We fit out shared study rooms, and a university wants a small companion on each desk that wakes, glances about and shows short messages.
We need a desktop companion robot with a turning body and a turning head.

1. 50 a year, all alike, white with black accents. Scratches must not show another colour.
2. It stays inside a 140 mm circle while it turns, under a shelf at 270 mm, and weighs at most 500 g.
3. The body turns at least 70° each way and the head at least 50° more, both at 75°/s or faster. At rest it faces front within 5°.
4. It shows our portrait pictures of 128 x 160 pixels, at least 25 x 33 mm, to a seated reader.
5. One light in the face and one on the chest, each with a matching vacant place for a lamp or sensor of ours.
6. It wakes at a touch or from a 38 kHz infrared remote control. No camera, no microphone.
7. It runs from the desk's 5 V, 3 A adapter (5.5 x 2.1 mm plug) and draws at most 10 W, even with both axes blocked. A 12 V adapter with the same plug must not harm it.
8. One switch cuts all power. A finger on it should not push the robot along the desk.
9. It stands on a 15° slope. With its base held it takes 20 N on the head from any side, and it may be lifted by body or head.
10. Students will twist it. With the base held, 1 N m against the ends of travel should leave it working.
11. Indoors, on sunlit desks, with surfaces up to 50 °C. Only the supply lead may show.
12. Our technician must be able to exchange a worn drive with hand tools.

We expect a small product workshop with machining, sheet metal, laser cutting, 3D printing and electronics benches, and suppliers for moulding, castings, boards and standard parts.

---

**What the hands do to it**

The motion is easy and the hands are not. Turning a few hundred grams about a vertical axis takes hundredths of a newton metre. A student who holds the base and pushes the top of the head with 20 N puts 20 N x 191 mm = 3.8 N m into the waist. So I settle one rule first: the motors give torque only, and weight, pushes and lifting go through bearings of their own.

From the desk up I stack a round base to 42.5 mm, a black waist ring, a torso with ball shoulders, a neck and a wide head whose top is at 234 mm. The shoulders are the widest part and sweep about 125 mm.

At 50 a year I don't want a mould for each shell. Vacuum-formed skins would need frames inside for every screw and bearing. Filament printing puts bosses, ledges and stops into the shell itself, and the colour goes right through. I choose PETG, since PLA softens at 55 to 60 °C, too near a sunlit 50 °C; PETG holds to about 75 °C. Shell walls are 2.4 mm. I allow 21 MPa along the layers and 10 MPa across them.

**Two small drives**

A small geared stepper reaches about 90°/s unloaded, which leaves little in hand, and it doesn't know where it stands. A 9 g hobby servo has its own potentiometer, stalls at 0.17 N m, and I rate it at a third of that, 0.055 N m. I command 90°/s.

- Waist: about 0.27 kg slides at a mean radius of 37 mm. With friction of 0.2 that is 2.65 N x 0.2 x 0.037 m = 0.020 N m. Speeding up adds about 0.004 N m. The loom's twist comes on top and has to be measured.
- Head: about 0.08 kg on ball bearings. I estimate under 0.01 N m with the wires' drag.

Both run 1:1, with no gears outside the servo.

**A waist that slides**

A thin ball bearing of this diameter would turn more easily, but the servo already has twice the torque that sliding needs. So the ring runs on a 0.5 mm PTFE washer, round a spigot of 70 mm diameter on the base deck, with 0.3 mm of play a side. Three clips reach over the ring's inner flange and leave it 0.5 mm of lift.

The clips carry the push. The ring tips about the washer's edge at 39.5 mm, and one clip holds it at 37.9 mm on the other side: 3.8 N m / 77.4 mm = 49 N. The clip bends at its screw hole, 49 N x 7.9 mm / 27.9 mm³ = 14 MPa. It is printed so that the layers run along the finger.

If I screwed the horn to the waist deck, the servo's shaft would become a second bearing. Ring play, deck fit and servo fit add up to 0.3 + 0.2 + 0.25 = 0.75 mm. An Oldham slider between horn and deck floats 1 mm each way, so the shaft never feels it. The slider's floor also lies 0.75 mm below the horn, more than the 0.5 mm of lift.

**A head that doesn't hang on its motor**

The short way is to set the head on a servo just below it. Then 20 N at the head's top, 45 mm up, bends a 4.8 mm acetal shaft with 900 N mm / 10.9 mm³ = 83 MPa, which is more than acetal bears. A servo on the axis also reaches 21.5 mm to one side, so it would need a fat neck, and it would block the wires.

Instead the head bolts to a hollow spindle in two 6705 ball bearings (25 x 32 x 4 mm), 28.5 mm apart in a 38 mm neck. A plain printed bush with 0.3 mm of play a side would let the head lean 1.2°. Under the push the upper bearing carries 20 N x 77.5 / 28.5 = 54 N. A print doesn't hold a bearing's tolerance, so seats and journals have eight low ribs that crush by 0.08 mm on the diameter.

The servo hangs below the neck. One tip of its horn lies in a fork on a drive collar, and two M3 x 45 screws draw collar, spindle and head together. The collar sits 0.5 mm under the lower inner ring, so the head can't be pulled off. Torso and neck are one print; at the neck's root 20 N x 81 mm / 2,500 mm³ gives 0.65 MPa across the layers.

**Ends of travel, and finding the front**

The controller keeps to ±80° at the waist and ±60° at the head; printed stops stand 5° further out. At the waist the stop is the chimney that brings the loom up through the base deck. At 1 N m it takes 39 N, 10 mm above its root: 39 x 10 / 311 mm³ = 1.3 MPa. At the head the collar's arm meets two blocks in the torso.

A 21-tooth spline seldom lets a horn sit true. As the tooth count is odd, turning the two-arm horn end for end halves the step, and it comes within 4.3°. That is inside the 5° between range and stop. At first start the controller finds both stops by the servos' current and stores their middle.

**Face, chest and wires**

A bought 1.8 inch display shows 128 x 160 pixels behind a window of 29 x 37 mm. It leans back 12°, as the reader sits above it. One eye and one chest port hold glued inserts with 5 mm lamps; their twins have the same seats and stay vacant under black caps, which silicone holds until the places are used. A push button sits on the crown and an infrared receiver in the base's front. Nothing senses a person, so the robot glances blindly or where it is told.

The back panel faces 35° upward, so part of a finger's push presses the robot onto its feet. Behind the switch, a 2 A resettable fuse and a guard that opens on reversed poles and above 5.7 V protect the controller. After a second's stall the servos go limp.

With ±80° no slip ring is needed. One twelve-wire loom rises through the chimney and is tied at both ends of a free arch over the waist's axis. A distribution board on the waist deck feeds the torso, and four wires go on up the spindle. Plugs on one board differ in ways or series, so no two can be swapped.

**Putting it together, and getting back in**

Base, deck, ring, clips, waist deck, slider, horn and board go on from above. The torso is built apart: upper bearing, spindle, lower bearing, head, collar, chest plate, then the neck servo on its bracket from below. Three screws, driven up through notches in the base, join the halves. The torso's plugs go in through a 64 x 64 mm hatch, and the floor closes last.

To change a servo, the technician takes off floor, hatch and torso. The waist horn's screw lies just in front of the board, so the board stays. A cable tie or two must be renewed.

**Against the brief**

- Colour in the material: met for the prints and the push button. In chromed brass a deep scratch could show yellow, so the button is stainless steel. Switch and receiver are plastic. The socket and the screws that show at the back have no finish named yet: they must be ordered in black plastic and in stainless steel.
- Size: met, 125 mm swept, 137 mm round the waist's axis with the switch's new step, and 236 mm to the top of the button, without the adapter's plug.
- Mass: 414 g by estimate; to be weighed.
- Travel and speed: ±80°, ±60° and 90°/s by the torque sums; to be tested.
- Facing front: the waist's coupling has about 1.1° of play each way, the head's about 0.7°. The servos' own play comes on top; to be tested.
- Picture: met for size, about 28 x 35 mm in a window of 29 x 37 mm. Sun on the glass can wash it out; if a trial shows that, it needs a brighter module.
- Lights and vacant places: met for the seats. The boards have no spare socket, so an added lamp must share a lead, and a sensor has none. This stays open: the distribution board needs a socket for each vacant place, with wires through loom and spindle, unless the buyer, whom I have yet to ask, wants the seats alone.
- Touch, no camera, no microphone: met. Infrared range: to be tested, in sunlight too.
- 10 W: two stalled servos take 2 x 0.7 A x 5 V = 7 W, and the electronics up to 3 W. That is right at the limit, so the servo rail needs a current limit that keeps the total under 10 W; to be tested.
- 12 V adapter: the guard should open; to be tested.
- One switch for everything: met.
- Finger on the switch: missed on smooth desks. With friction of 0.6 the robot slides from 4 N x 0.6 / (0.82 - 0.6 x 0.57) = 5 N, which a finger easily exceeds. The switch must move to a step that juts 10 mm from the base's back and looks 60° upward: 0.50 is less than 0.6 x 0.87, so at that friction no push slides the robot, and at 0.5 it takes 4 N x 0.5 / (0.50 - 0.5 x 0.87), about 30 N. The step's inside has to be worked out, as the switch reaches 17 mm behind its panel, down toward the floor, and its leads must still pass. The feet's grip and a finger's reach under the torso have to be tried.
- 15° slope: feet reach 46 mm from the axis and the mass centre is about 100 mm up, so it tips near 25°; to be tested.
- 20 N on the head: clip and neck hold by the sums. A clip pries on its screw, 49 N x 12.4 / 4.5 = 135 N, so the inserts are to be pull-tested.
- Lifting: clips and collar carry it, not the servos; to be tested.
- 1 N m twist: missed. The stops should hold, at about 7 MPa in the collar's arm by estimate, but there is no slip clutch and a servo's gears can strip on the way. A robot that stands free turns on its feet at 4 N x 48 mm = 0.19 N m even with friction of 1, near the stall torque. Each drive needs a friction clutch after its servo that slips above 0.055 N m, but below the stall torque and below what the gears bear, which has to be measured; at the waist less than 5 mm lies between horn and distribution board, so its fit has to be shown. The servo's potentiometer can't see a slip, so the controller must find the stops again at each waking, and the servo, which turns only about 180°, must slip the clutch back against them.
- 50 °C: PETG has room; to be tested with the servos working and the gauze behind the vents.
- Hidden wires: met. None runs outside the shells, but some would be seen through the vacant places, the base's spare hole and the vents in the back cover. Black caps close the holes until they are used, and black gauze the vents, at some cost in cooling. The gauze is 30% open, so of the light that goes in and comes back 0.3 x 0.3 = 9% gets through, and the leads stay dark.
- Drive exchange with hand tools: met if the spare servo comes with our plug on its lead, though the torso has to come off.

The model that follows doesn't have the switch's step, the two clutches and the servo rail's current limit yet, nor the finishes of socket and screws. All of these must be in before release, and so must the sockets for the vacant places, unless the buyer wants the seats alone.

design.py (build123d, millimetres) builds the pieces and their assembly, and ends with product, the parts list, where each made piece names the folder of its shop programs. Its other words: bodies: what moves as one, the first standing still; joins: how the copies of a body hold; joints: a tree, each at 0 in the pose drawn; cables: drawn only; order: each copy with the way it comes from, and how far; show: about six seconds of the product at work; yearly: how many are made in a year; spec: the ratings, loads, sizes and flows of such a product; drives: what moves each axis. Part 1 of 2:

FILE: design.py
"""GledBot, a printed desktop companion robot with a turning waist and a turning head."""
import math
from collections import namedtuple
from functools import cache
from itertools import accumulate

from build123d import *


# ---------------------------------------------------------------- sizes
WALL, PLATE, RIB, LAYER = 2.4, 2.5, 2, 0.25  # shells, flat parts, ribs and the printer's layer
RUN, PUSH, GLUE, LEAD_IN = 0.3, 0.2, 0.1, 0.5  # play a side, and the chamfer that leads in
BOSS_D, INSERT_D, INSERT_L, INSERT_HOLE = 8.8, 4, 5, 6.5  # M3 heat-set inserts
M3_CLEAR, M3_HEAD, M3_SINK, M3_SHORT, M3_LONG, M3_THROUGH = 3.4, 6.4, 6.72, 8, 12, 45
SMALL_PILOT, SMALL_CLEAR, POST_D, REST_D = 1.7, 2.4, 6, 4  # 2 mm thread-forming screws
SMALL_D, SMALL_SHORT, SMALL_LONG = 2, 6, 8

# Base
FOOT_D, FOOT_H, FOOT_CIRCLE = 10, 3, 48
FLOOR_R, FLOOR_LIP = 54.5, 2.5
BASE_Z = FOOT_H + PLATE
BASE_FLANK = [(55, BASE_Z), (58.5, 15), (52.8, 28.5)]  # radius, height
FLOOR_SEAT_R = BASE_FLANK[0][0] - 1.1 * WALL  # the bore that takes the floor's lip
BEAD = [(52.8, 32), (49, 34)]
WAIST_R, BASE_TOP, BASE_DECK = 49, 42.5, 3
REBATE_R, LEDGE_W, BASE_DECK_Z = 47.4, 2, BASE_TOP - BASE_DECK  # the deck's seat
LUG_CIRCLE, LUG_ANGLES = 43, (0, 130, 220)  # uneven, so that the deck fits one way
FLOOR_CIRCLE, FLOOR_ANGLES = 49, (55, 125, 225, 315)  # uneven, so that the floor fits one way
VENT_W, VENT_L, VENT_PITCH, VENTS = 2.5, 28, 7, 6
FRONT_HOLE_D, FRONT_HOLE_Z, FRONT_HOLE_ANGLE = 8.5, 35.5, 18
SENSOR_D, SENSOR_OUT, SENSOR_BODY_D, SENSOR_IN, SENSOR_SEAT = 11.5, 5, 8, 10, 48.5
FRONT_PAD_W, FRONT_PAD_Z = 16, 28.5  # behind each front hole
PANEL_Y, PANEL_W, PANEL_H, PANEL_Z, PANEL_LEAN = 49, 41, 17, 22, 35  # for switch and socket; it faces up, so that a finger presses the robot onto its feet
SWITCH_X, SWITCH_CUT, JACK_X, JACK_D = -8.5, (19, 12.7), 12.5, 8  # 21 x 15 rocker switch and 5.5 x 2.1 socket with M8 thread

# Waist, inside
WASHER_T, WASHER_R, WAIST_LIFT = 0.5, 39.5, 0.5
RING_Z, TORSO_Z, RING_SEAM = BASE_TOP + WASHER_T, 57, 0.25
RING_BORE = WAIST_R - PLATE
SPIGOT_R, SPIGOT_TOP = 35, RING_Z + PLATE + WAIST_LIFT
CLIP_ANGLES, CLIP_CIRCLE, CLIP_W, CLIP_T, CLIP_ROOT, CLIP_REACH, CLIP_HEEL = (90, 210, 330), 30, 22, 3, 25.5, 38, 2
TORSO_CIRCLE, TORSO_ANGLES = 43, (25, 155, 270)  # uneven, so that the torso fits one way
DECK_Z, DECK_RIM, DECK_HUB_BORE, DECK_KEY = 51.5, 3, 18.6, (5, 4.4)
DECK_TOP = DECK_Z + PLATE
CHIMNEY_R, CHIMNEY_BORE, CHIMNEY_D = 25.5, 14, 17.5  # in front of the axis
SLIDER_R, SLIDER_FLOOR, SLIDER_TAIL, SLIDER_FLOAT, GUIDE_D, GUIDES_Y = 15.2, 1.5, (13, 41), 1, 5, (-12.3, 35)  # the Oldham coupling
WAIST_RANGE, HEAD_RANGE, OVERRUN = 80, 60, 5

# SG90 micro servo and its two-arm horn; heights from the underside of the tabs
SERVO_L, SERVO_W, SERVO_BELOW, SERVO_ABOVE, SERVO_OFFSET = 23, 12, 16, 6.5, 5.5
TAB_SPAN, TAB_T, TAB_PITCH, TAB_HOLE_D, SERVO_PLAY, SERVO_PLATE = 32, 2, 28, 2.1, 0.25, 6
SERVO_BOSS_TOP, OUTPUT_GEAR, SPLINE_D, SPLINE_TOP, SPLINE_TEETH = 10.5, (9.6, 2), 4.8, 13.8, 21
HORN_TOP, HORN_T, HORN_HUB_D, HORN_HUB_L, HORN_REACH, HORN_TIP_D = 15, 1.5, 7, 4.2, 15.8, 4.4
HORN_HOLES, HORN_HOLE_D = (6, 8, 10, 12, 14), 1.2
HORN_FLOAT, FORK_R, FORK_PLAY = 0.75, 12.8, 0.15  # a fork takes a horn's tip only, from this radius out, and leaves it room above and below
HORN_TAPER = 0.15  # the horn is so much wider where it enters a fork than at its tip
FORK_W, SLIDER_T = HORN_TIP_D + HORN_TAPER + 2 * FORK_PLAY, SLIDER_FLOOR + HORN_T + 2 * HORN_FLOAT
WAIST_SERVO_Z = DECK_TOP + SLIDER_T - HORN_FLOAT - HORN_TOP
TAB_HOLES = [(SERVO_OFFSET + side * TAB_PITCH / 2, 0) for side in (-1, 1)]

# Torso: height, half width, depth to the front, depth to the back, fullness (2 is an ellipse)
TORSO_ROWS = [(TORSO_Z, 50, 49.5, 49.5, 2), (76, 55, 49, 51, 2.2), (104, 56, 42.5, 49, 2.6), (130, 53, 36.5, 42, 2.8), (152, 41, 33, 35, 2.7)]
CROWN_Z, CROWN_R, CROWN_BLEND = 153.5, 130, 19
SHOULDER_X, SHOULDER_Z, SHOULDER_R, SHOULDER_DEEP, SHOULDER_BLEND = 40, 128.5, 22.3, 1.1, 8
FAN_Z, LEVEL_RINGS, FAN_RINGS, FAN_ANGLE, RING_POINTS = 108, 9, 24, 76, 56  # the loft's sections
HATCH_W, HATCH_H, HATCH_Z, HATCH_R, HATCH_SEAT = 64, 64, 100, 7, 38
HATCH_SCREWS = [(x, HATCH_Z - z) for x in (-26, 26) for z in (94, 115)]  # centred above its middle, so that the cover fits one way
GAUZE_T, GAUZE_LAP = 0.3, 3  # the gauze behind the cover's vents, and its glued edge

# Chest, in a plane that leans back with the display: x across, y up, z out of the face
CHEST_Y, CHEST_Z, CHEST_LEAN, CHEST_FOCUS = -41.5, 122, 12, 70
SHIELD = [(0, 28.3), (13.5, 28.6), (25.5, 30), (36, 32.7), (44, 33.8), (50, 31.8), (53, 27), (52, 21.5), (48, 14.5),
          (44.8, 7.5), (43.3, -2), (41.2, -11.5), (36.7, -21.7), (29.7, -30), (21, -36.3), (11, -40.5), (0, -42)]
SHIELD_T, RIM_R, RIM_LIFT, LAP, LIP_T, LIP_H = 2.2, 2.6, 1.6, 1, 1.8, 1.6
WINDOW_W, WINDOW_H, FRAME_W, FRAME_H, WINDOW_LIP = 29, 37, 3, 1.2, 2.4
LAND_W, LAND_H, LAND_Y, LAND_T, BROW_W = 36, 48, -1.8, 3, 38  # the flat that the frame stands on, and its run up to the rim
PORT_X, PORT_Y, PORT_D, PORT_FACE, PORT_YAW, PORT_BEAD, PORT_SEAT = 26, 9.5, 13, -2.9, 12, 1.7, -8.5
GLASS_W, GLASS_H, GLASS_T, GLASS_Y = 34, 44, 4, -2.7  # 1.8 inch ST7735 module
LCD_W, LCD_H, LCD_Y, LCD_CORNER, LCD_HOLES = 34.5, 57, -4, 2, (28.5, 52)
GLASS_GAP, LCD_ROOM = 0.5, 0.6  # air in front of the glass, and round the board in the torso's opening
LCD_SEAT = -WINDOW_LIP + GLUE - GLASS_GAP - GLASS_T
CHEST_SCREWS, CHEST_SEAT, CHEST_LUG_T = [(x, y) for y in (-24, 21) for x in (-22, 22)], -12.5, 3.5  # in line with the hatch
LENS_L, LENS_FACET_R, LENS_FACET_T, LENS_FLANGE_D, LENS_FLANGE_T = 5.2, 4.7, 0.6, 15, 4.4
LED_D, LED_FLANGE_D, LED_FLANGE_T, LED_L, LED_LEGS = 5, 5.8, 1, 8.6, 4

# Neck: one print with the torso. The head turns on top of it, on a spindle in two ball bearings
NECK_D, NECK_FOOT, NECK_GAP, BEARING_LEDGE = 38, 149, 0.5, 1
BEARING_BORE, BEARING_D, BEARING_W, INNER_RING_D, BALL_CIRCLE, BALL_D = 25, 32, 4, 27.4, 28.5, 2  # 6705
CRUSH_RIBS, CRUSH_W, CRUSH_H, CRUSH = 8, 1.5, 0.25, 0.08  # the bearings sit on low ribs, which give as far as a print's size scatters
SEAT_D, JOURNAL_D = BEARING_D - CRUSH, BEARING_BORE + CRUSH
UPPER_BEARING_Z, SPINDLE_Z, SPINDLE_FLANGE_D, END_PLAY = 183, 154, 27, 0.5
LOWER_BEARING_Z = SPINDLE_Z + END_PLAY
WIRE_SLOT, WIRE_SLOT_Y, PILOT_WALL, PILOT_H = (15, 6.4), 1, 1.5, 1.2  # off centre, so that the head fits one way
PEGS, PEG_H = [((-8.5, 0), 6.8), ((8.5, 0), 6)], 2  # unlike, so that the collar fits one way
COLLAR_Z, ARM_W, ARM_ROOT, ARM_REACH, STOP_Z, STOP_R, STOP_L = 149, 12, 7.5, 21, 141, 17, 10
NECK_SERVO_Z = 125
BRACKET_Z, BRACKET_W, TONGUE_END = NECK_SERVO_Z + TAB_T, 19, 32
HANGERS, HANGER_Z, PAD_D, PAD_SOCKET = [(-11.5, 22), (11.5, 22)], BRACKET_Z + SERVO_PLATE, 13, 1.5

# Head
HEAD_W, HEAD_H, HEAD_Z, HEAD_CORNER, HEAD_EDGE = 89, 45, 211.5, 13, 4
HEAD_D, HEAD_COVER_D, HEAD_LIP, HEAD_PAD = 42, 4, 2, 6
HEAD_SCREWS, HEAD_RIB_D = (73, 29), 8
HEAD_BOTTOM, HEAD_TOP = HEAD_Z - HEAD_H / 2, HEAD_Z + HEAD_H / 2
EYE_D, EYE_X, EYE_BORE, EYE_SUNK, EYE_DISH, PUPIL_D = 33, 19.4, 6, 0.8, 4, 12
EYE_FLANGE_D, EYE_FLANGE_T = 36, 3.5
DIVIDER_W, DIVIDER_H, DIVIDER_Y, DIVIDER_T, DIVIDER_FIN, DIVIDER_SCREW = 80, 37, 11.5, 1.5, (22, 10, 3), 13.5
BUTTON_D, BUTTON_RIM, BUTTON_EDGE, BUTTON_DOME_D, BUTTON_H = 15, 1.2, 1, 8, 2.2
BUTTON_THREAD, BUTTON_THREAD_L, BUTTON_BODY_D, BUTTON_L, BUTTON_PINS, BUTTON_PITCH = 12, 9, 10, 12, 4, 5  # 12 mm panel button, M12 x 0.75
BUTTON_NUT_AF, NUT_T = 14, 2

# Boards and their JST sockets (name: series, ways, x, y on the board)
Series = namedtuple("Series", "pitch ends width height wall floor mated")
XH, PH, PLUG_GRIP = Series(2.5, 4.9, 5.75, 7, 0.8, 2, 9.8), Series(2, 3.9, 4.5, 6, 0.5, 1.5, 8), 0.01
PCB_T, PCB_CORNER = 1.6, 4
MAIN_SIZE, MAIN_HOLES, MAIN_AT = (72, 52), (64, 44), (0, 0, BASE_Z + 5)
MAIN_SOCKETS = {"power": (XH, 2, 23, 20), "waist servo": (XH, 3, -27, 10), "sensor": (PH, 3, -25, -11), "loom": (XH, 12, 0, 20)}  # no plug fits another's socket
DIST_SIZE, DIST_HOLES, DIST_HOLES_Y, DIST_AT = (64, 30), (56, 11), -3.5, (0, 19, 62.5)
DIST_SOCKETS = {"loom": (XH, 12, 0, -10.5), "display": (XH, 8, -18, 10.5), "chest lamp": (XH, 2, -1, 10.5), "neck servo": (XH, 3, 9.5, 10.5), "head": (XH, 4, 22.5, 10.5)}  # the torso's four lie along the hatch
MAIN_REST = (0, 16)
WIRE_D, WIRE_PITCH, POWER_WIRE_D, LOOM_D = 1, 1.1, 1.4, 4  # AWG 28 leads, AWG 22 for the supply

# Cable ties, and the necked bars that they go round
TIE_W, TIE_T, TIE_HEAD = 2.5, 1, 4.5
ANCHOR_W, ANCHOR_T, ANCHOR_NECK, ANCHOR_END = 6, 5, 4.5, 3.5
CHIMNEY_ANCHOR_Y, CHIMNEY_TIE_Z = -CHIMNEY_R - (CHIMNEY_D - ANCHOR_T) / 2 + LEAD_IN, 59.5  # low enough for the distribution board to pass over the tie's head
POST_Y, POST_TIE_Z, POST_HOLE_D, PEDESTAL_L = 17, 84, 8.5, 12
LEAD_TIE_Y, LEAD_ROWS = TONGUE_END - ANCHOR_END, 4
HEAD_TIE_Z, HEAD_ANCHOR_T, HEAD_ANCHOR_Y = 200, 3, WIRE_SLOT_Y - WIRE_SLOT[0] / 2

UP = (Align.CENTER, Align.CENTER, Align.MIN)
DOWN = (Align.CENTER, Align.CENTER, Align.MAX)
CHEST = Plane((0, CHEST_Y, CHEST_Z), (1, 0, 0), (0, -math.cos(math.radians(CHEST_LEAN)), math.sin(math.radians(CHEST_LEAN))))
PANEL = Plane((0, PANEL_Y, PANEL_Z), (1, 0, 0), (0, math.cos(math.radians(PANEL_LEAN)), math.sin(math.radians(PANEL_LEAN))))


# ---------------------------------------------------------------- shared features
def polar(radius, angle):
    return radius * math.cos(math.radians(angle)), radius * math.sin(math.radians(angle))


def corners(size, x=0, y=0):
    return [(x + i * size[0] / 2, y + j * size[1] / 2) for i in (-1, 1) for j in (-1, 1)]


def level(z):
    return Plane.XY.offset(z)


def facing_back(y, z=0):
    """A plane whose normal points to the robot's back."""
    return Plane((0, y, z), (1, 0, 0), (0, 1, 0))


def front_hole(side):
    """The seat of a front hole in the base's collar, its normal outward."""
    way = (*polar(1, -90 + side * FRONT_HOLE_ANGLE), 0)
    return Plane(Vector(way) * SENSOR_SEAT + (0, 0, FRONT_HOLE_Z), z_dir=way)


def turned(profile):
    """A solid of revolution about Z from (radius, height) corners."""
    with BuildPart() as part:
        with BuildSketch(Plane.XZ):
            Polygon(*profile, align=None)
        revolve(axis=Axis.Z)
    return part.part


def socket_bore(d, depth):
    """A bore from z = 0 downward, with a lead-in at its mouth."""
    return turned([(0, -depth), (d / 2, -depth), (d / 2, -LEAD_IN), (d / 2 + LEAD_IN, 0), (0, 0)])


def counterbore(d, depth):
    """A counterbore for M3 from z = 0 up. Its ceiling closes in two layers, a slot and a square, which print as bridges."""
    with BuildPart() as bore:
        Box(d, M3_CLEAR, depth + LAYER, align=UP)
        Box(M3_CLEAR, M3_CLEAR, depth + 2 * LAYER, align=UP)
        Cylinder(d / 2, depth + 2 * LAYER, align=UP, mode=Mode.INTERSECT)
        Cylinder(d / 2, depth, align=UP)
    return bore.part


def wire_slot(grow=0):
    """The way for the head's wires and their 4-way plug."""
    with BuildSketch() as outline:
        with Locations((0, WIRE_SLOT_Y)):
            SlotOverall(WIRE_SLOT[0] + 2 * grow, WIRE_SLOT[1] + 2 * grow, rotation=90)
    return outline.sketch


def anchor_outline(length):
    """A bar that ends just past y = 0, where it is necked for a cable tie."""
    wide, neck, seat = ANCHOR_W / 2, ANCHOR_NECK / 2, TIE_W / 2 + PUSH
    flank = [(wide, -length), (wide, neck - wide - seat), (neck, -seat), (neck, seat), (wide, seat + wide - neck), (wide, ANCHOR_END)]
    with BuildSketch() as outline:
        Polygon(*flank, *[(-x, y) for x, y in flank[::-1]], align=None)
    return outline.sketch


def flutes(inner_r):
    """What is cut from a bearing's seat to leave its ribs."""
    with BuildSketch() as outline:
        Circle(inner_r + CRUSH_H + GLUE)
        Circle(inner_r, mode=Mode.SUBTRACT)
        with PolarLocations(inner_r, CRUSH_RIBS, 180 / CRUSH_RIBS):
            Rectangle(CRUSH_W, CRUSH_W, mode=Mode.SUBTRACT)
    return outline.sketch


def spline_outline(grow=0):
    with BuildSketch() as outline:
        Polygon(*[polar(SPLINE_D / 2 + grow - 0.25 * (k % 2), 180 * k / SPLINE_TEETH) for k in range(2 * SPLINE_TEETH)], align=None)
    return outline.sketch


# ---------------------------------------------------------------- the torso's skin
def blend(a, b, width):
    """The lesser of two distances, rounded where they are near each other."""
    return min(a, b) - max(width - abs(a - b), 0) ** 3 / (6 * width ** 2)


def torso_row(z):
    """Half width, front, back and fullness at any height, on a curve through the rows."""
    z = min(z, CROWN_Z + 5)
    shares = [math.prod((z - b[0]) / (a[0] - b[0]) for b in TORSO_ROWS if b is not a) for a in TORSO_ROWS]
    return [sum(s * row[i] for s, row in zip(shares, TORSO_ROWS)) for i in range(1, 5)]


def off_torso(x, y, z, grow):
    """How far a point lies outside the torso: a barrel under a domed crown, blended with two ball shoulders."""
    half, front, back, n = torso_row(z)
    barrel = ((abs(x / (half + grow)) ** n + abs(y / ((back if y > 0 else front) + grow)) ** n) ** (1 / n) - 1) * TORSO_ROWS[2][2]
    crown = z - CROWN_Z - grow + (x * x + y * y) / (2 * CROWN_R)
    shoulder = math.hypot(abs(x) - SHOULDER_X, y / SHOULDER_DEEP, z - SHOULDER_Z) - SHOULDER_R - grow
    return blend(-blend(-barrel, -crown, CROWN_BLEND), shoulder, SHOULDER_BLEND)


def on_torso(start, way, grow):
    """Where a ray from inside leaves the torso's skin."""
    near, far = 0, 100
    while far - near > 1e-8:
        mid = (near + far) / 2
        near, far = (mid, far) if off_torso(*(s + mid * w for s, w in zip(start, way)), grow) < 0 else (near, mid)
    return tuple(s + near * w for s, w in zip(start, way))


@cache
def torso_skin(grow=0):
    """The torso as one solid, grown or shrunk all round: level sections up to the chest, then a fan of them over the shoulders."""
    foot = TORSO_Z - bool(grow)
    rings = [(foot + (FAN_Z - foot) * k / LEVEL_RINGS, 0) for k in range(LEVEL_RINGS)]
    rings += [(FAN_Z, FAN_ANGLE * (k / FAN_RINGS) ** 0.85) for k in range(FAN_RINGS + 1)]
    sections = []
    for z, rise in rings:
        out, up = polar(1, rise)
        points = [on_torso((0, 0, z), (*polar(out, 90 + 360 * k / RING_POINTS), up), grow) for k in range(RING_POINTS)]
        sections.append(Wire(Edge.make_spline(points, periodic=True, parameters=list(range(RING_POINTS + 1)))))
    return Solid.make_loft(sections)


def shield_line(inset=0):
    """Points round the middle of the chest plate's rim, or further in."""
    points = SHIELD + [(-x, y) for x, y in SHIELD[-2:0:-1]]
    line = Edge.make_spline(points, periodic=True)
    return [line @ (k / 72) + (line % (k / 72)).cross(Vector(0, 0, 1)) * inset for k in range(72)]


def shield_cone(inset):
    """The shield's outline, drawn in toward a point behind the chest, so that it meets the skin squarely all round."""
    ends = [[p * (1 + z / CHEST_FOCUS) + (0, 0, z) for p in shield_line(inset)] for z in (-CHEST_FOCUS / 2, 10)]
    return Solid.make_loft([Wire(Edge.make_spline(points, periodic=True)) for points in ends], ruled=True)


def hatch_block(grow):
    with BuildPart() as part:
        with BuildSketch(facing_back(HATCH_SEAT - 10, HATCH_Z)):
            RectangleRounded(HATCH_W + 2 * grow, HATCH_H + 2 * grow, HATCH_R + grow)
        extrude(amount=30)
    return part.part


# ---------------------------------------------------------------- base
def base_body(inset=0):
    """The base's outer shape, or the room in it."""
    flank = [(r - inset * 1.1, z) for r, z in BASE_FLANK]
    with BuildPart() as part:
        with BuildSketch(Plane.XZ):
            with BuildLine():
                ThreePointArc(*flank)
                if inset:
                    Line(flank[-1], (WAIST_R - inset, BEAD[-1][1]))
                else:
                    ThreePointArc(flank[-1], *BEAD)
                Polyline((WAIST_R - inset, BEAD[-1][1]), (WAIST_R - inset, BASE_TOP), (0, BASE_TOP), (0, BASE_Z), flank[0])
            make_face()
        revolve(axis=Axis.Z)
    return part.part


def make_base():
    bore, ledge, lug, lug_z = WAIST_R - WALL, REBATE_R - LEDGE_W, LUG_CIRCLE - BOSS_D / 2, BASE_DECK_Z - INSERT_HOLE - 1
    eave, sill = (PANEL.from_local_coords((0, side * PANEL_H / 2)) for side in (-1, 1))
    with BuildPart() as base:
        add(base_body())
        add(base_body(WALL), mode=Mode.SUBTRACT)
        # A ledge and three lugs for the deck, sloped underneath so that they print clean
        with BuildPart():
            with BuildSketch(level(BASE_DECK_Z)):
                for angle in LUG_ANGLES:
                    SlotCenterPoint(polar(LUG_CIRCLE + 7, angle), polar(LUG_CIRCLE, angle), BOSS_D)
            extrude(amount=BASE_Z - BASE_DECK_Z)
            add(turned([(0, BASE_Z), (lug + lug_z - BASE_Z, BASE_Z), (lug - 1, lug_z + 1), (0, lug_z + 1)]), mode=Mode.SUBTRACT)
            add(turned([(ledge, BASE_DECK_Z), (ledge, BASE_DECK_Z - 1), (WAIST_R, BASE_DECK_Z - 1 - WAIST_R + ledge), (WAIST_R, BASE_DECK_Z)]))
            # An upright seat for the floor's lip, bosses for its screws, and the housing of the back panel
            add(turned([(FLOOR_SEAT_R, BASE_Z), (FLOOR_R, BASE_Z), (FLOOR_R, BASE_Z + FLOOR_LIP), (FLOOR_SEAT_R, BASE_Z + FLOOR_LIP)]))
            with BuildSketch(level(BASE_Z)):
                for angle in FLOOR_ANGLES:
                    SlotCenterPoint(polar(FLOOR_CIRCLE + 5, angle), polar(FLOOR_CIRCLE, angle), BOSS_D)
            extrude(amount=INSERT_HOLE + WALL)
            with Locations(PANEL.location * Pos(0, -PANEL_H / 2 - WALL - 1, -WALL)):
                Box(PANEL_W + 2 * WALL, 2 * PANEL_H, PANEL_H, align=(Align.CENTER, Align.MIN, Align.MIN))
            add(base_body(WALL / 2), mode=Mode.INTERSECT)
        # A pad behind each front hole, sloped underneath, which keeps the wall whole under the sensor's seat
        with BuildPart():
            with Locations(front_hole(-1), front_hole(1)):
                Box(FRONT_PAD_W, 2 * FRONT_HOLE_Z, 2 * SENSOR_IN)
            add(turned([(bore, BEAD[-1][1]), (bore, FRONT_PAD_Z), (bore + FRONT_PAD_Z - BASE_Z, BASE_Z), (bore + FRONT_PAD_Z - BASE_Z, BEAD[-1][1])]), mode=Mode.INTERSECT)
            add(base_body(WALL / 2), mode=Mode.INTERSECT)
        # The panel's recess, with a level sill and a roof at 45 degrees
        with BuildSketch(Plane.YZ):
            Polygon((sill.Y, sill.Z), (eave.Y + PANEL_H, sill.Z), (eave.Y + PANEL_H, eave.Z + PANEL_H), (eave.Y, eave.Z), align=None)
        extrude(amount=PANEL_W / 2, both=True, mode=Mode.SUBTRACT)
        with BuildSketch(PANEL):
            with Locations((SWITCH_X, 0)):
                Rectangle(SWITCH_CUT[0] + 2 * PUSH, SWITCH_CUT[1] + 2 * PUSH)
            with Locations((JACK_X, 0)):
                Circle(JACK_D / 2 + PUSH)
        extrude(amount=-WALL, mode=Mode.SUBTRACT)
        with Locations((0, 0, BASE_TOP)):
            add(socket_bore(2 * REBATE_R, BASE_DECK), mode=Mode.SUBTRACT)
        # Holes for inserts, and notches for the driver that reaches the torso's screws
        with Locations(*[(*polar(LUG_CIRCLE, a), BASE_DECK_Z) for a in LUG_ANGLES]):
            Cylinder(INSERT_D / 2, INSERT_HOLE, align=DOWN, mode=Mode.SUBTRACT)
        with Locations(*[(*polar(FLOOR_CIRCLE, a), BASE_Z) for a in FLOOR_ANGLES]):
            Cylinder(INSERT_D / 2, INSERT_HOLE, align=UP, mode=Mode.SUBTRACT)
        with Locations(*[(*polar(TORSO_CIRCLE, a), BASE_DECK_Z) for a in TORSO_ANGLES]):
            Cylinder(M3_HEAD / 2, BASE_DECK, align=DOWN, mode=Mode.SUBTRACT)
        # The two front holes; the sensor's head and the spare hole's cap sit on spot faces
        with Locations(front_hole(-1), front_hole(1)):
            Cylinder(FRONT_HOLE_D / 2, 2 * SENSOR_IN, mode=Mode.SUBTRACT)
            Cylinder(SENSOR_D / 2 + PUSH, SENSOR_IN, align=UP, mode=Mode.SUBTRACT)
    return base.part


def make_base_deck():
    outer, seat, sink = REBATE_R - PUSH, WAIST_SERVO_Z + TAB_T, M3_SINK / 2 + GLUE
    with BuildPart() as deck:
        # A disc with the spigot of the waist bearing, and pads for the clips
        add(turned([(0, BASE_DECK_Z), (outer - RUN, BASE_DECK_Z), (outer, BASE_DECK_Z + RUN), (outer, BASE_TOP), (SPIGOT_R, BASE_TOP), (SPIGOT_R, SPIGOT_TOP - LEAD_IN),
                    (SPIGOT_R - LEAD_IN, SPIGOT_TOP), (SPIGOT_R - WALL, SPIGOT_TOP), (SPIGOT_R - WALL, BASE_TOP), (0, BASE_TOP)]))
        with BuildSketch(level(BASE_TOP)):
            for angle in CLIP_ANGLES:
                with Locations(polar(CLIP_CIRCLE, angle)):
                    Rectangle(2 * (CLIP_CIRCLE - CLIP_ROOT), CLIP_W, rotation=angle)
            Circle(SPIGOT_R - 1, mode=Mode.INTERSECT)
        extrude(amount=SPIGOT_TOP - BASE_TOP)
        # The chimney for the loom, with a bar that the loom is tied to
        with Locations((0, -CHIMNEY_R, BASE_TOP)):
            Cylinder(CHIMNEY_D / 2, TORSO_Z - BASE_TOP, align=UP)
        with Locations((0, -CHIMNEY_R, TORSO_Z)):
            add(socket_bore(CHIMNEY_BORE, TORSO_Z - BASE_DECK_Z), mode=Mode.SUBTRACT)
        with Locations(Location((0, -CHIMNEY_R, BASE_DECK_Z), (180, 0, 0))):
            add(socket_bore(CHIMNEY_BORE, BASE_DECK), mode=Mode.SUBTRACT)
        extrude(Pos(0, CHIMNEY_ANCHOR_Y, CHIMNEY_TIE_Z) * (Plane.XZ * anchor_outline(CHIMNEY_TIE_Z - BASE_DECK_Z)), ANCHOR_T / 2, both=True)
        # Mount for the SG90 servo, which comes from below with its lead hanging free
        with Locations((0, SERVO_OFFSET, BASE_TOP)):
            Box(SERVO_W + 2 * (SERVO_PLAY + WALL), TAB_SPAN + 2 * SERVO_PLAY + WALL, seat + SERVO_PLATE - BASE_TOP, align=UP)
        with Locations((0, SERVO_OFFSET, seat)):
            Box(SERVO_W + 2 * SERVO_PLAY, TAB_SPAN + 2 * SERVO_PLAY, SERVO_BELOW, align=DOWN, mode=Mode.SUBTRACT)
            Box(SERVO_W + 2 * SERVO_PLAY, SERVO_L + 2 * SERVO_PLAY, SERVO_PLATE, align=UP, mode=Mode.SUBTRACT)
        # Its screw holes begin as a slot and a square, which print as bridges
        with Locations(*[(0, x, seat) for x, _ in TAB_HOLES]):
            Box(SERVO_W + 2 * SERVO_PLAY, SMALL_PILOT, LAYER, align=UP, mode=Mode.SUBTRACT)
            Box(SMALL_PILOT, SMALL_PILOT, 2 * LAYER, align=UP, mode=Mode.SUBTRACT)
            Cylinder(SMALL_PILOT / 2, SERVO_PLATE, align=UP, mode=Mode.SUBTRACT)
        # Holes for the clips' inserts, and for its own countersunk screws under the ring
        with Locations(*[(*polar(CLIP_CIRCLE, a), SPIGOT_TOP) for a in CLIP_ANGLES]):
            Cylinder(INSERT_D / 2, INSERT_HOLE, align=DOWN, mode=Mode.SUBTRACT)
        with Locations(*[(*polar(LUG_CIRCLE, a), BASE_TOP) for a in LUG_ANGLES]):
            CounterSinkHole(M3_CLEAR / 2, sink, BASE_DECK, 90)
        # Notches for the driver that reaches the torso's screws, and room over the front holes
        with BuildSketch(level(BASE_DECK_Z)):
            for angle in TORSO_ANGLES:
                SlotCenterPoint(polar(TORSO_CIRCLE + 3, angle), polar(TORSO_CIRCLE, angle), M3_HEAD)
        extrude(amount=BASE_DECK, mode=Mode.SUBTRACT)
        with Locations(front_hole(-1), front_hole(1)):
            Cylinder(FRONT_HOLE_D / 2 + LAYER, 2 * SENSOR_IN + 1, mode=Mode.SUBTRACT)
    return deck.part


def make_base_floor():
    lip_r = FLOOR_SEAT_R - PUSH
    with BuildPart() as floor:
        with Locations((0, 0, FOOT_H)):
            Cylinder(FLOOR_R, PLATE, align=UP)
        chamfer(floor.edges().sort_by(Axis.Z)[0], LEAD_IN)
        # A lip that centres it, cut away at the bosses and the back panel
        with BuildPart():
            add(turned([(lip_r - WALL, BASE_Z), (lip_r, BASE_Z), (lip_r, BASE_Z + FLOOR_LIP - LEAD_IN), (lip_r - LEAD_IN, BASE_Z + FLOOR_LIP), (lip_r - WALL, BASE_Z + FLOOR_LIP)]))
            with BuildSketch(level(BASE_Z)):
                for angle in FLOOR_ANGLES:
                    with Locations(polar(lip_r, angle)):
                        Rectangle(BOSS_D, BOSS_D + 4 * RUN, rotation=angle)
                with Locations((0, lip_r)):
                    Rectangle(2 * polar(lip_r, FLOOR_ANGLES[0])[0], 24)
            extrude(amount=FLOOR_LIP, mode=Mode.SUBTRACT)
        with Locations(*[(x, y, BASE_Z) for x, y in corners(MAIN_HOLES, *MAIN_AT[:2])]):
            Cylinder(POST_D / 2, MAIN_AT[2] - BASE_Z, align=UP)
            Cylinder(SMALL_PILOT / 2, MAIN_AT[2] - BASE_Z, align=UP, mode=Mode.SUBTRACT)
        # A rest that backs the board while the loom is plugged in
        with Locations((*MAIN_REST, BASE_Z)):
            Cylinder(REST_D / 2, MAIN_AT[2] - BASE_Z, align=UP)
        with BuildSketch(level(FOOT_H)):
            with Locations(*[polar(FLOOR_CIRCLE, a) for a in FLOOR_ANGLES]):
                Circle(M3_CLEAR / 2)
            with GridLocations(VENT_PITCH, 0, VENTS, 1):
                SlotOverall(VENT_L, VENT_W, rotation=90)
        extrude(amount=PLATE, mode=Mode.SUBTRACT)
    return floor.part


# ---------------------------------------------------------------- waist
def make_thrust_washer():
    with BuildPart() as washer:
        with BuildSketch():
            Circle(WASHER_R)
            Circle(SPIGOT_R + RUN, mode=Mode.SUBTRACT)
        extrude(amount=WASHER_T)
    return washer.part


def make_waist_ring():
    top, bore = TORSO_Z - RING_SEAM, SPIGOT_R + RUN
    with BuildPart() as ring:
        add(turned([(bore + LEAD_IN, RING_Z), (WAIST_R - RUN, RING_Z), (WAIST_R, RING_Z + RUN), (WAIST_R, top), (RING_BORE + LEAD_IN, top), (RING_BORE, top - LEAD_IN),
                    (RING_BORE, RING_Z + PLATE), (bore, RING_Z + PLATE), (bore, RING_Z + LEAD_IN)]))
        # Bosses under the deck; the torso's screws pass through them
        with Locations(*[(*polar(TORSO_CIRCLE, a), RING_Z) for a in TORSO_ANGLES]):
            Cylinder(BOSS_D / 2 + GLUE, DECK_Z - RING_Z, align=UP)
            Cylinder(M3_CLEAR / 2, DECK_Z - RING_Z, align=UP, mode=Mode.SUBTRACT)
            add(counterbore(M3_HEAD - 2 * GLUE, TORSO_Z + INSERT_L - LEAD_IN - M3_LONG - RING_Z), mode=Mode.SUBTRACT)
        # A key that clocks the deck
        with Locations((0, RING_BORE, RING_Z + PLATE)):
            Box(*DECK_KEY, DECK_Z - RING_Z, align=UP)
    return ring.part


def make_hold_down_clip():
    root = CLIP_ROOT - CLIP_CIRCLE - PUSH
    with BuildPart() as clip:
        with BuildSketch(Plane.XZ):
            Polygon((root - CLIP_HEEL, -CLIP_HEEL), (root - LEAD_IN, -CLIP_HEEL), (root, LEAD_IN - CLIP_HEEL), (root, 0), (CLIP_REACH - CLIP_CIRCLE, 0),
                    (CLIP_REACH - CLIP_CIRCLE, CLIP_T), (root - CLIP_HEEL, CLIP_T), align=None)
        extrude(amount=CLIP_W / 2, both=True)
        with Locations((-CLIP_CIRCLE, 0)):
            Cylinder(CLIP_REACH - GLUE, 4 * CLIP_T, mode=Mode.INTERSECT)
        Cylinder(M3_CLEAR / 2, CLIP_T, align=UP, mode=Mode.SUBTRACT)
    return clip.part


def make_waist_deck():
    outer, top = RING_BORE - PUSH, DECK_TOP
    posts = corners(DIST_HOLES, DIST_AT[0], DIST_AT[1] + DIST_HOLES_Y)
    rim_top, swing = TORSO_Z + DECK_RIM, WAIST_RANGE + OVERRUN
    screws = [polar(TORSO_CIRCLE, a) for a in TORSO_ANGLES]
    with BuildPart() as deck:
        # A disc whose rim centres ring and torso on each other
        add(turned([(0, DECK_Z), (outer - LEAD_IN, DECK_Z), (outer, DECK_Z + LEAD_IN), (outer, rim_top - LEAD_IN), (outer - LEAD_IN, rim_top),
                    (outer - WALL, rim_top), (outer - WALL, top), (0, top)]))
        with BuildPart():
            with BuildSketch(level(top)):
                with Locations(*screws):
                    Circle(BOSS_D / 2)
                Circle(outer - 1, mode=Mode.INTERSECT)
            extrude(amount=TORSO_Z - top)
        with BuildSketch(level(TORSO_Z)):
            for angle in TORSO_ANGLES:
                SlotCenterPoint(polar(TORSO_CIRCLE + 3, angle), polar(TORSO_CIRCLE, angle), BOSS_D + 2 * RUN)
        extrude(amount=DECK_RIM, mode=Mode.SUBTRACT)
        # Two pins that guide the coupling's slider fore and aft
        with Locations(*[(0, y, top) for y in GUIDES_Y]):
            add(turned([(0, 0), (GUIDE_D / 2, 0), (GUIDE_D / 2, SLIDER_T), (GUIDE_D / 2 - LEAD_IN, SLIDER_T + LEAD_IN), (0, SLIDER_T + LEAD_IN)]))
        # Posts for the board, a pedestal under its middle, and on that the bar that the loom is tied to
        with Locations(*[(x, y, top) for x, y in posts]):
            Cylinder(POST_D / 2, DIST_AT[2] - top, align=UP)
        with Locations(*[(x, y, DIST_AT[2]) for x, y in posts]):
            Cylinder(SMALL_PILOT / 2, SMALL_SHORT, align=DOWN, mode=Mode.SUBTRACT)
        with Locations((0, POST_Y - ANCHOR_T / 2, top)):
            Box(ANCHOR_W, PEDESTAL_L, DIST_AT[2] - top, align=(Align.CENTER, Align.MIN, Align.MIN))
        extrude(Pos(0, POST_Y, POST_TIE_Z) * (Plane.XZ * anchor_outline(POST_TIE_Z - DIST_AT[2])), ANCHOR_T / 2, both=True)
        # The slot's ends meet the chimney, and so stop the waist
        with BuildSketch(level(DECK_Z)):
            slack = math.degrees(2 * RUN / CHIMNEY_R)
            SlotArc(CenterArc((0, 0), CHIMNEY_R, 270 - swing + slack, 2 * (swing - slack), mode=Mode.PRIVATE), CHIMNEY_D + 4 * RUN)
            Circle(DECK_HUB_BORE / 2)
            with Locations(*screws):
                Circle(M3_CLEAR / 2)
            with Locations((0, RING_BORE)):
                Rectangle(DECK_KEY[0] + 2 * PUSH, DECK_KEY[1] + 4 * RUN)
        extrude(amount=rim_top - DECK_Z, mode=Mode.SUBTRACT)
    return deck.part


def make_coupling_slider():
    """The middle of an Oldham coupling: it slides sideways on the horn's tips, and fore and aft on the deck's pins, so the servo gives torque only."""
    guide, top = GUIDE_D + 2 * FORK_PLAY, DECK_TOP + SLIDER_T
    with BuildPart() as slider:
        with BuildSketch(level(DECK_TOP)):
            Circle(SLIDER_R)
            with Locations((0, SLIDER_TAIL[1] / 2)):
                RectangleRounded(*SLIDER_TAIL, 3)
            # Slots for the two pins, a window for the pedestal, and room for the horn's hub
            with Locations((0, GUIDES_Y[0] - SLIDER_FLOAT)):
                SlotCenterToCenter(4 * SLIDER_FLOAT, guide, rotation=90, mode=Mode.SUBTRACT)
            with Locations((0, GUIDES_Y[1])):
                SlotCenterToCenter(2 * SLIDER_FLOAT, guide, rotation=90, mode=Mode.SUBTRACT)
            with Locations((0, POST_Y + (PEDESTAL_L - ANCHOR_T) / 2)):
                Rectangle(ANCHOR_W + 2 * SLIDER_FLOAT, PEDESTAL_L + 2 * SLIDER_FLOAT, mode=Mode.SUBTRACT)
            Circle(HORN_HUB_D / 2 + SLIDER_FLOAT, mode=Mode.SUBTRACT)
        extrude(amount=SLIDER_T)
        # A trough for the horn, which narrows to a fork at each tip; its floor keeps the slider under the horn
        with BuildSketch(level(top)):
            Rectangle(2 * FORK_R, HORN_HUB_D + SLIDER_FLOAT)
        extrude(amount=SLIDER_FLOOR - SLIDER_T, mode=Mode.SUBTRACT)
        with BuildSketch(Plane.YZ):
            flank = [(FORK_W / 2, DECK_TOP + SLIDER_FLOOR), (FORK_W / 2, top - LEAD_IN), (FORK_W / 2 + LEAD_IN, top)]
            Polygon(*flank, *[(-y, z) for y, z in flank[::-1]], align=None)
        extrude(amount=SLIDER_R + 1, both=True, mode=Mode.SUBTRACT)
    return slider.part


# ---------------------------------------------------------------- torso
def make_torso():
    top, seat, ledge = HEAD_BOTTOM - NECK_GAP, SEAT_D / 2, BEARING_D / 2 - BEARING_LEDGE
    with BuildPart() as torso:
        add(torso_skin())
        add(torso_skin(-WALL), mode=Mode.SUBTRACT)
        add(CHEST * shield_cone(LAP), mode=Mode.SUBTRACT)
        # Room in the opening for the chest plate's bosses and the display's board
        with BuildSketch(CHEST.offset(CHEST_SEAT)):
            with Locations(*CHEST_SCREWS):
                Circle(BOSS_D / 2 + RUN)
            with Locations((0, LCD_Y)):
                RectangleRounded(LCD_W + 2 * LCD_ROOM, LCD_H + 2 * LCD_ROOM, LCD_CORNER + LCD_ROOM)
        extrude(amount=-CHEST_SEAT, mode=Mode.SUBTRACT)
        add(hatch_block(RUN), mode=Mode.SUBTRACT)
        # What grows from the wall inside
        with BuildPart():
            add(turned([(RING_BORE + LEAD_IN, TORSO_Z), (WAIST_R + 5, TORSO_Z), (WAIST_R + 5, TORSO_Z + DECK_RIM), (RING_BORE, TORSO_Z + DECK_RIM), (RING_BORE, TORSO_Z + LEAD_IN)]))
            with BuildSketch(level(TORSO_Z)):
                for angle in TORSO_ANGLES:
                    SlotCenterPoint(polar(TORSO_CIRCLE + 6, angle), polar(TORSO_CIRCLE, angle), BOSS_D)
            extrude(amount=INSERT_HOLE + WALL)
            # Two blocks under the neck, which the collar's arm meets flat
            with BuildSketch(level(STOP_Z)):
                for side in (-1, 1):
                    face, heel = side * ARM_W / 2, side * (ARM_W / 2 + STOP_L)
                    Polygon((face, -ARM_REACH), (heel, -abs(heel)), (face, -abs(face)), align=None, rotation=side * (HEAD_RANGE + OVERRUN))
                Circle(STOP_R, mode=Mode.SUBTRACT)
            extrude(amount=CROWN_Z - STOP_Z)
            # Bosses for the servo bracket, and lugs for back cover and chest plate
            with Locations(*[(x, y, HANGER_Z) for x, y in HANGERS]):
                Cylinder(BOSS_D / 2, CROWN_Z - HANGER_Z, align=UP)
            with BuildSketch(facing_back(HATCH_SEAT, HATCH_Z)):
                for x, y in HATCH_SCREWS:
                    SlotCenterPoint((x + math.copysign(14, x), y), (x, y), BOSS_D)
            extrude(amount=-INSERT_HOLE)
            with BuildSketch(facing_back(HATCH_SEAT, HATCH_Z)):
                with Locations(*[(math.copysign(HATCH_W / 2 + RUN + GLUE + 6, x), y) for x, y in HATCH_SCREWS]):
                    Rectangle(12, BOSS_D)
            extrude(amount=INSERT_HOLE)
            with BuildSketch(CHEST.offset(CHEST_SEAT)):
                for x, y in CHEST_SCREWS:
                    SlotCenterPoint((x, y + 7) if y > 0 else (x + math.copysign(14, x), y), (x, y), BOSS_D)
                with Locations(*CHEST_SCREWS):
                    Circle(M3_CLEAR / 2 + PUSH, mode=Mode.SUBTRACT)
            extrude(amount=-CHEST_LUG_T)
            add(torso_skin(-WALL / 2), mode=Mode.INTERSECT)
        # The neck, with a seat and a shoulder for a 6705 bearing from each end; its lower mouth flares to clear the collar's arm
        with Locations((0, 0, NECK_FOOT)):
            Cylinder(NECK_D / 2, top - NECK_FOOT, align=UP)
        add(turned([(0, NECK_FOOT), (STOP_R, NECK_FOOT), (seat + RUN, NECK_FOOT + STOP_R - seat - RUN),
                    (seat + RUN, LOWER_BEARING_Z - LEAD_IN), (seat, LOWER_BEARING_Z), (seat, LOWER_BEARING_Z + BEARING_W),
                    (ledge, LOWER_BEARING_Z + BEARING_W), (ledge, UPPER_BEARING_Z), (seat, UPPER_BEARING_Z), (seat, top - LEAD_IN), (seat + LEAD_IN, top), (0, top)]), mode=Mode.SUBTRACT)
        extrude(level(NECK_FOOT) * flutes(seat - GLUE), LOWER_BEARING_Z + BEARING_W - NECK_FOOT, mode=Mode.SUBTRACT)
        extrude(level(UPPER_BEARING_Z) * flutes(seat - GLUE), top - UPPER_BEARING_Z, mode=Mode.SUBTRACT)
        with Locations(*[(*polar(TORSO_CIRCLE, a), TORSO_Z) for a in TORSO_ANGLES], *[(x, y, HANGER_Z) for x, y in HANGERS]):
            Cylinder(INSERT_D / 2, INSERT_HOLE, align=UP, mode=Mode.SUBTRACT)
        with BuildSketch(facing_back(HATCH_SEAT, HATCH_Z)):
            with Locations(*HATCH_SCREWS):
                Circle(INSERT_D / 2)
        extrude(amount=-INSERT_HOLE, mode=Mode.SUBTRACT)
    return torso.part


def make_back_cover():
    seat = facing_back(HATCH_SEAT, HATCH_Z)
    with BuildPart() as cover:
        add(hatch_block(0))
        add(torso_skin(-WALL), mode=Mode.SUBTRACT)
        with BuildSketch(seat):
            with Locations(*HATCH_SCREWS):
                Circle(M3_HEAD / 2 + 1.5)
        extrude(amount=15)
        add(torso_skin(), mode=Mode.INTERSECT)
        with BuildSketch(seat):
            with Locations(*HATCH_SCREWS):
                Circle(M3_CLEAR / 2)
            with GridLocations(VENT_PITCH, 0, VENTS - 1, 1):
                SlotOverall(VENT_L / 2, VENT_W, rotation=90)
        extrude(amount=15, mode=Mode.SUBTRACT)
        with BuildSketch(seat.offset(M3_SHORT - INSERT_L)):
            with Locations(*HATCH_SCREWS):
                Circle(M3_HEAD / 2)
        extrude(amount=15, mode=Mode.SUBTRACT)
    return cover.part


def make_vent_gauze():
    """A sheet that follows the back cover's inside and hides the leads behind its vents."""
    with BuildPart() as gauze:
        with BuildSketch(facing_back(HATCH_SEAT, HATCH_Z)):
            Rectangle((VENTS - 2) * VENT_PITCH + VENT_W + 2 * GAUZE_LAP, VENT_L / 2 + 2 * GAUZE_LAP)
        extrude(amount=15)
        add(torso_skin(-WALL), mode=Mode.INTERSECT)
        add(Pos(0, -GAUZE_T, 0) * torso_skin(-WALL), mode=Mode.SUBTRACT)
    return gauze.part


def shield_ring(inset, lift, share=1):
    """The shield's outline, drawn in by inset or shrunk to a share of its size, laid over the chest at a height above the skin."""
    focus = CHEST.from_local_coords((0, 0, -CHEST_FOCUS))
    marks = [CHEST.from_local_coords(p * share) for p in shield_line(inset)]
    points = [CHEST.to_local_coords(Vector(on_torso(tuple((focus + p) / 2), tuple((p - focus).normalized()), lift))) for p in marks]
    return Wire(Edge.make_spline(points, periodic=True, parameters=list(range(len(points) + 1))))


def shield_body():
    """Lofts round the shield's section: face, round rim, lap, the lip that locates it in the torso, and back."""
    first, last = math.asin((SHIELD_T - RIM_LIFT) / RIM_R), math.pi - math.asin((GLUE - RIM_LIFT) / RIM_R)
    rim = [(RIM_R * math.cos(a), RIM_LIFT + RIM_R * math.sin(a)) for a in (first + (last - first) * k / 8 for k in range(9))]
    shares = [0.2 + 0.1 * k for k in range(9)]
    lip, lip_in = LAP + RUN, LAP + RUN + LIP_T
    face = [shield_ring(*rim[0], share) for share in shares]
    bead = [face[-1], *[shield_ring(*corner) for corner in rim[1:]]]
    lap = [bead[-1], shield_ring((rim[-1][0] + lip) / 2, GLUE), shield_ring(lip, GLUE)]
    back = [shield_ring(lip_in + LIP_H, GLUE, share) for share in shares[::-1]]
    steps = [lap[-1], shield_ring(lip, LEAD_IN - LIP_H), shield_ring(lip + LEAD_IN, -LIP_H), shield_ring(lip_in, -LIP_H), back[0]]
    bands = [face, bead, lap, *zip(steps, steps[1:]), back, [back[-1], face[0]]]
    return Solid(Shell([side for rings in bands for side in Shell.make_loft(rings).faces()])).fix()


def make_chest_plate():
    frame_w, frame_h = WINDOW_W + 2 * FRAME_W, WINDOW_H + 2 * FRAME_W
    ports = [(-PORT_X, PORT_Y), (PORT_X, PORT_Y)]
    posts = corners(LCD_HOLES, 0, LCD_Y)
    with BuildPart() as plate:
        add(shield_body())
        # A land with sloped sides, which keeps the wall whole over the display's glass; its brow runs up to the rim
        for depth in (LAND_T, 0):
            with BuildSketch(level(-depth)):
                with Locations((0, LAND_Y)):
                    Rectangle(LAND_W + 2 * depth, LAND_H + 2 * depth)
        loft(ruled=True)
        with BuildSketch(Plane.YZ):
            Polygon((WINDOW_H / 2, -WINDOW_LIP - 1), (frame_h / 2 + 4, -WINDOW_LIP - 1), (frame_h / 2 + 4, -1.5), (frame_h / 2, -0.3), (WINDOW_H / 2, -0.3), align=None)
        extrude(amount=BROW_W / 2, both=True)
        # The frame: round outside, with a mitred bevel toward the glass
        with BuildPart() as frame:
            with BuildSketch():
                RectangleRounded(frame_w, frame_h, 1.5)
                Rectangle(WINDOW_W, WINDOW_H, mode=Mode.SUBTRACT)
            extrude(amount=FRAME_H)
            chamfer(frame.faces().sort_by(Axis.Z)[-1].inner_wires()[0].edges(), FRAME_H - GLUE)
            fillet(frame.faces().sort_by(Axis.Z)[-1].outer_wire().edges(), FRAME_H - GLUE)
        # Beads round the ports; behind them sleeves for the lenses, posts for the display and bosses for the screws
        for x, y in ports:
            with Locations(Location((x, y, PORT_FACE), (0, math.copysign(PORT_YAW, x), 0))):
                Torus(PORT_D / 2 + PORT_BEAD - RUN, PORT_BEAD)
        with BuildPart():
            with BuildSketch(level(PORT_SEAT)):
                SlotCenterPoint((0, PORT_Y), ports[1], PORT_D + 2 * RIB)
            extrude(amount=-PORT_SEAT)
            with BuildSketch(level(LCD_SEAT)):
                with Locations(*posts):
                    Circle(POST_D / 2 - LEAD_IN)
            extrude(amount=WINDOW_LIP - LCD_SEAT)
            with BuildSketch(level(CHEST_SEAT)):
                with Locations(*CHEST_SCREWS):
                    Circle(BOSS_D / 2)
            extrude(amount=-CHEST_SEAT)
            add(CHEST.to_local_coords(torso_skin(WALL / 2)), mode=Mode.INTERSECT)
        with BuildSketch(level(PORT_SEAT)):
            with Locations(*ports):
                Circle(PORT_D / 2)
        extrude(amount=FRAME_H - PORT_SEAT, mode=Mode.SUBTRACT)
        with Locations((0, 0, -WINDOW_LIP)):
            Box(WINDOW_W, WINDOW_H, WINDOW_LIP + FRAME_H, align=UP, mode=Mode.SUBTRACT)
        with Locations((0, GLASS_Y, -WINDOW_LIP + GLUE)):
            Box(GLASS_W + 2 * RUN, GLASS_H + 2 * RUN, 10, align=DOWN, mode=Mode.SUBTRACT)
        with Locations((0, LCD_Y, LCD_SEAT)):
            Box(LCD_W + 2 * RUN, LCD_H + 2 * RUN, 10, align=DOWN, mode=Mode.SUBTRACT)
        with Locations(*[(x, y, LCD_SEAT) for x, y in posts]):
            Cylinder(SMALL_PILOT / 2, SMALL_SHORT - PCB_T + 0.6, align=UP, mode=Mode.SUBTRACT)
        with Locations(*[(x, y, CHEST_SEAT) for x, y in CHEST_SCREWS]):
            Cylinder(INSERT_D / 2, INSERT_HOLE, align=UP, mode=Mode.SUBTRACT)
    return plate.part

def make_chest_lens():
    d, front, bore = PORT_D - 2 * PUSH, LENS_FLANGE_T + LENS_L, LED_D / 2 + GLUE
    with BuildPart() as lens:
        # A plug on a flange, with a blind bore for a 5 mm lamp; its back is z = 0
        add(turned([(bore + PUSH, 0), (LENS_FLANGE_D / 2, 0), (LENS_FLANGE_D / 2, LENS_FLANGE_T), (d / 2, LENS_FLANGE_T), (d / 2, front - RUN), (d / 2 - RUN, front), (0, front),
                    (0, LED_L - LED_FLANGE_T + PUSH), (bore, LED_L - LED_FLANGE_T + PUSH), (bore, PUSH)]))
        # A sunk three-cornered facet
        with BuildSketch(level(front)):
            RegularPolygon(LENS_FACET_R, 3, rotation=180)
        extrude(amount=-LENS_FACET_T, mode=Mode.SUBTRACT)
    return lens.part


# ---------------------------------------------------------------- the head's spindle and its drive
def make_spindle():
    journal, flange, shoulder = JOURNAL_D / 2, SPINDLE_FLANGE_D / 2, UPPER_BEARING_Z + BEARING_W
    with BuildPart() as spindle:
        # A journal for each 6705 bearing, relieved between them; the flange stands on the upper inner ring
        add(turned([(0, SPINDLE_Z), (journal - RUN, SPINDLE_Z), (journal, SPINDLE_Z + RUN), (journal, LOWER_BEARING_Z + BEARING_W + 1), (journal - RUN, LOWER_BEARING_Z + BEARING_W + 2),
                    (journal - RUN, UPPER_BEARING_Z - 2), (journal, UPPER_BEARING_Z - 1), (journal, shoulder), (flange, shoulder), (flange, HEAD_BOTTOM), (0, HEAD_BOTTOM)]))
        extrude(level(SPINDLE_Z) * flutes(journal - CRUSH_H), shoulder - SPINDLE_Z, mode=Mode.SUBTRACT)
        # Its bore takes the head's pilot
        extrude(level(SPINDLE_Z) * wire_slot(PILOT_WALL + PUSH), HEAD_BOTTOM - SPINDLE_Z, mode=Mode.SUBTRACT)
        chamfer(spindle.faces().sort_by(Axis.Z)[-1].inner_wires()[0].edges(), RUN)
        # Two pegs for the collar; the screws pass through them into the head
        for (x, y), d in PEGS:
            with Locations((x, y, SPINDLE_Z - PEG_H)):
                add(turned([(0, 0), (d / 2 - RUN, 0), (d / 2, RUN), (d / 2, PEG_H), (0, PEG_H)]))
                Cylinder(M3_CLEAR / 2, HEAD_BOTTOM - SPINDLE_Z + PEG_H, align=UP, mode=Mode.SUBTRACT)
    return spindle.part


def make_drive_collar():
    rim, tip, horn = SPINDLE_FLANGE_D / 2, NECK_SERVO_Z + HORN_TOP - HORN_T - HORN_FLOAT - LEAD_IN, NECK_SERVO_Z + HORN_TOP
    knee = (COLLAR_Z + SPINDLE_Z) / 2
    with BuildPart() as collar:
        # An arm that slopes out under the neck: its flanks meet the stops
        with Locations((0, 0, tip)):
            Box(ARM_W, ARM_REACH, knee - tip, align=(Align.CENTER, Align.MAX, Align.MIN))
        add(turned([(ARM_ROOT, knee), (rim, knee), (ARM_REACH, knee + rim - ARM_REACH), (ARM_REACH, tip), (FORK_R, tip), (FORK_R, horn + 3), (ARM_ROOT, COLLAR_Z)]), mode=Mode.INTERSECT)
        # Its fork takes one tip of the horn, which is free to slide in it: the servo's shaft is no third bearing
        with BuildSketch(Plane.XZ):
            flank = [(FORK_W / 2 + LEAD_IN, tip), (FORK_W / 2, tip + LEAD_IN), (FORK_W / 2, horn + HORN_FLOAT)]
            Polygon(*flank, *[(-x, z) for x, z in flank[::-1]], align=None)
        extrude(amount=HORN_REACH + 1.5, mode=Mode.SUBTRACT)
        # The collar lies under the lower inner ring, and keeps the head from lifting
        with Locations((0, 0, COLLAR_Z)):
            Cylinder(rim, SPINDLE_Z - COLLAR_Z, align=UP)
        # Sockets for the spindle's pegs, one round and one slotted
        for (x, y), d in PEGS:
            with Locations(Location((x, y, SPINDLE_Z), (180, 0, 0))):
                add(counterbore(d + 2 * GLUE, PEG_H + LAYER), mode=Mode.SUBTRACT)
        with BuildSketch(level(SPINDLE_Z)):
            with Locations(PEGS[1][0]):
                SlotCenterToCenter(2 * RUN, PEGS[1][1] + 2 * GLUE)
        extrude(amount=-PEG_H - LAYER, mode=Mode.SUBTRACT)
        with BuildSketch(level(COLLAR_Z)):
            add(wire_slot())
            with Locations(*[at for at, _ in PEGS]):
                Circle(M3_CLEAR / 2)
        extrude(amount=SPINDLE_Z - COLLAR_Z, mode=Mode.SUBTRACT)
    return collar.part


def make_servo_bracket():
    foot, top = BRACKET_Z, HANGER_Z + PAD_SOCKET
    front, bar = TAB_HOLES[0][0] - 4, HANGERS[0][1]
    with BuildPart() as bracket:
        # A plate for the servo, on a bar; a tongue behind it for the tie that holds the torso's leads
        with BuildSketch(level(foot)):
            with Locations((0, (front + bar) / 2)):
                RectangleRounded(BRACKET_W, bar - front, 4)
            SlotCenterPoint((0, bar), HANGERS[0], BOSS_D)
            with Locations((0, LEAD_TIE_Y)):
                add(anchor_outline(LEAD_TIE_Y - bar))
        extrude(amount=SERVO_PLATE)
        # Two pads; their sockets, one round and one slotted, take the torso's bosses
        with Locations(*[(x, y, foot) for x, y in HANGERS]):
            Cylinder(PAD_D / 2, top - foot, align=UP)
        with Locations(*[(x, y, top) for x, y in HANGERS]):
            add(socket_bore(BOSS_D + 2 * PUSH, PAD_SOCKET), mode=Mode.SUBTRACT)
        with BuildSketch(level(top)):
            with Locations(HANGERS[1]):
                SlotCenterToCenter(2 * RUN, BOSS_D + 2 * PUSH)
        extrude(amount=-PAD_SOCKET, mode=Mode.SUBTRACT)
        with Locations(*[(x, y, foot) for x, y in HANGERS]):
            Cylinder(M3_CLEAR / 2, top - foot, align=UP, mode=Mode.SUBTRACT)
            add(counterbore(M3_HEAD, HANGER_Z + INSERT_L - M3_SHORT - foot), mode=Mode.SUBTRACT)
        # Pocket and screw holes for the SG90 servo, which comes from below with its shaft on the head's axis
        with BuildSketch(level(foot)):
            with Locations((0, SERVO_OFFSET)):
                Rectangle(SERVO_W + 2 * SERVO_PLAY, SERVO_L + 2 * SERVO_PLAY)
            with Locations(*[(0, x) for x, _ in TAB_HOLES]):
                Circle(SMALL_PILOT / 2)
        extrude(amount=SERVO_PLATE, mode=Mode.SUBTRACT)
    return bracket.part


# ---------------------------------------------------------------- head
def head_body(inset=0):
    """The head's rounded box, or the room in it."""
    with BuildPart() as part:
        with BuildSketch(facing_back(0, HEAD_Z)):
            RectangleRounded(HEAD_W - 2 * inset, HEAD_H - 2 * inset, HEAD_CORNER - inset)
        extrude(amount=HEAD_D / 2 - inset, both=True)
        fillet(part.edges().filter_by(Plane.XZ), HEAD_EDGE - inset)
    return part.part
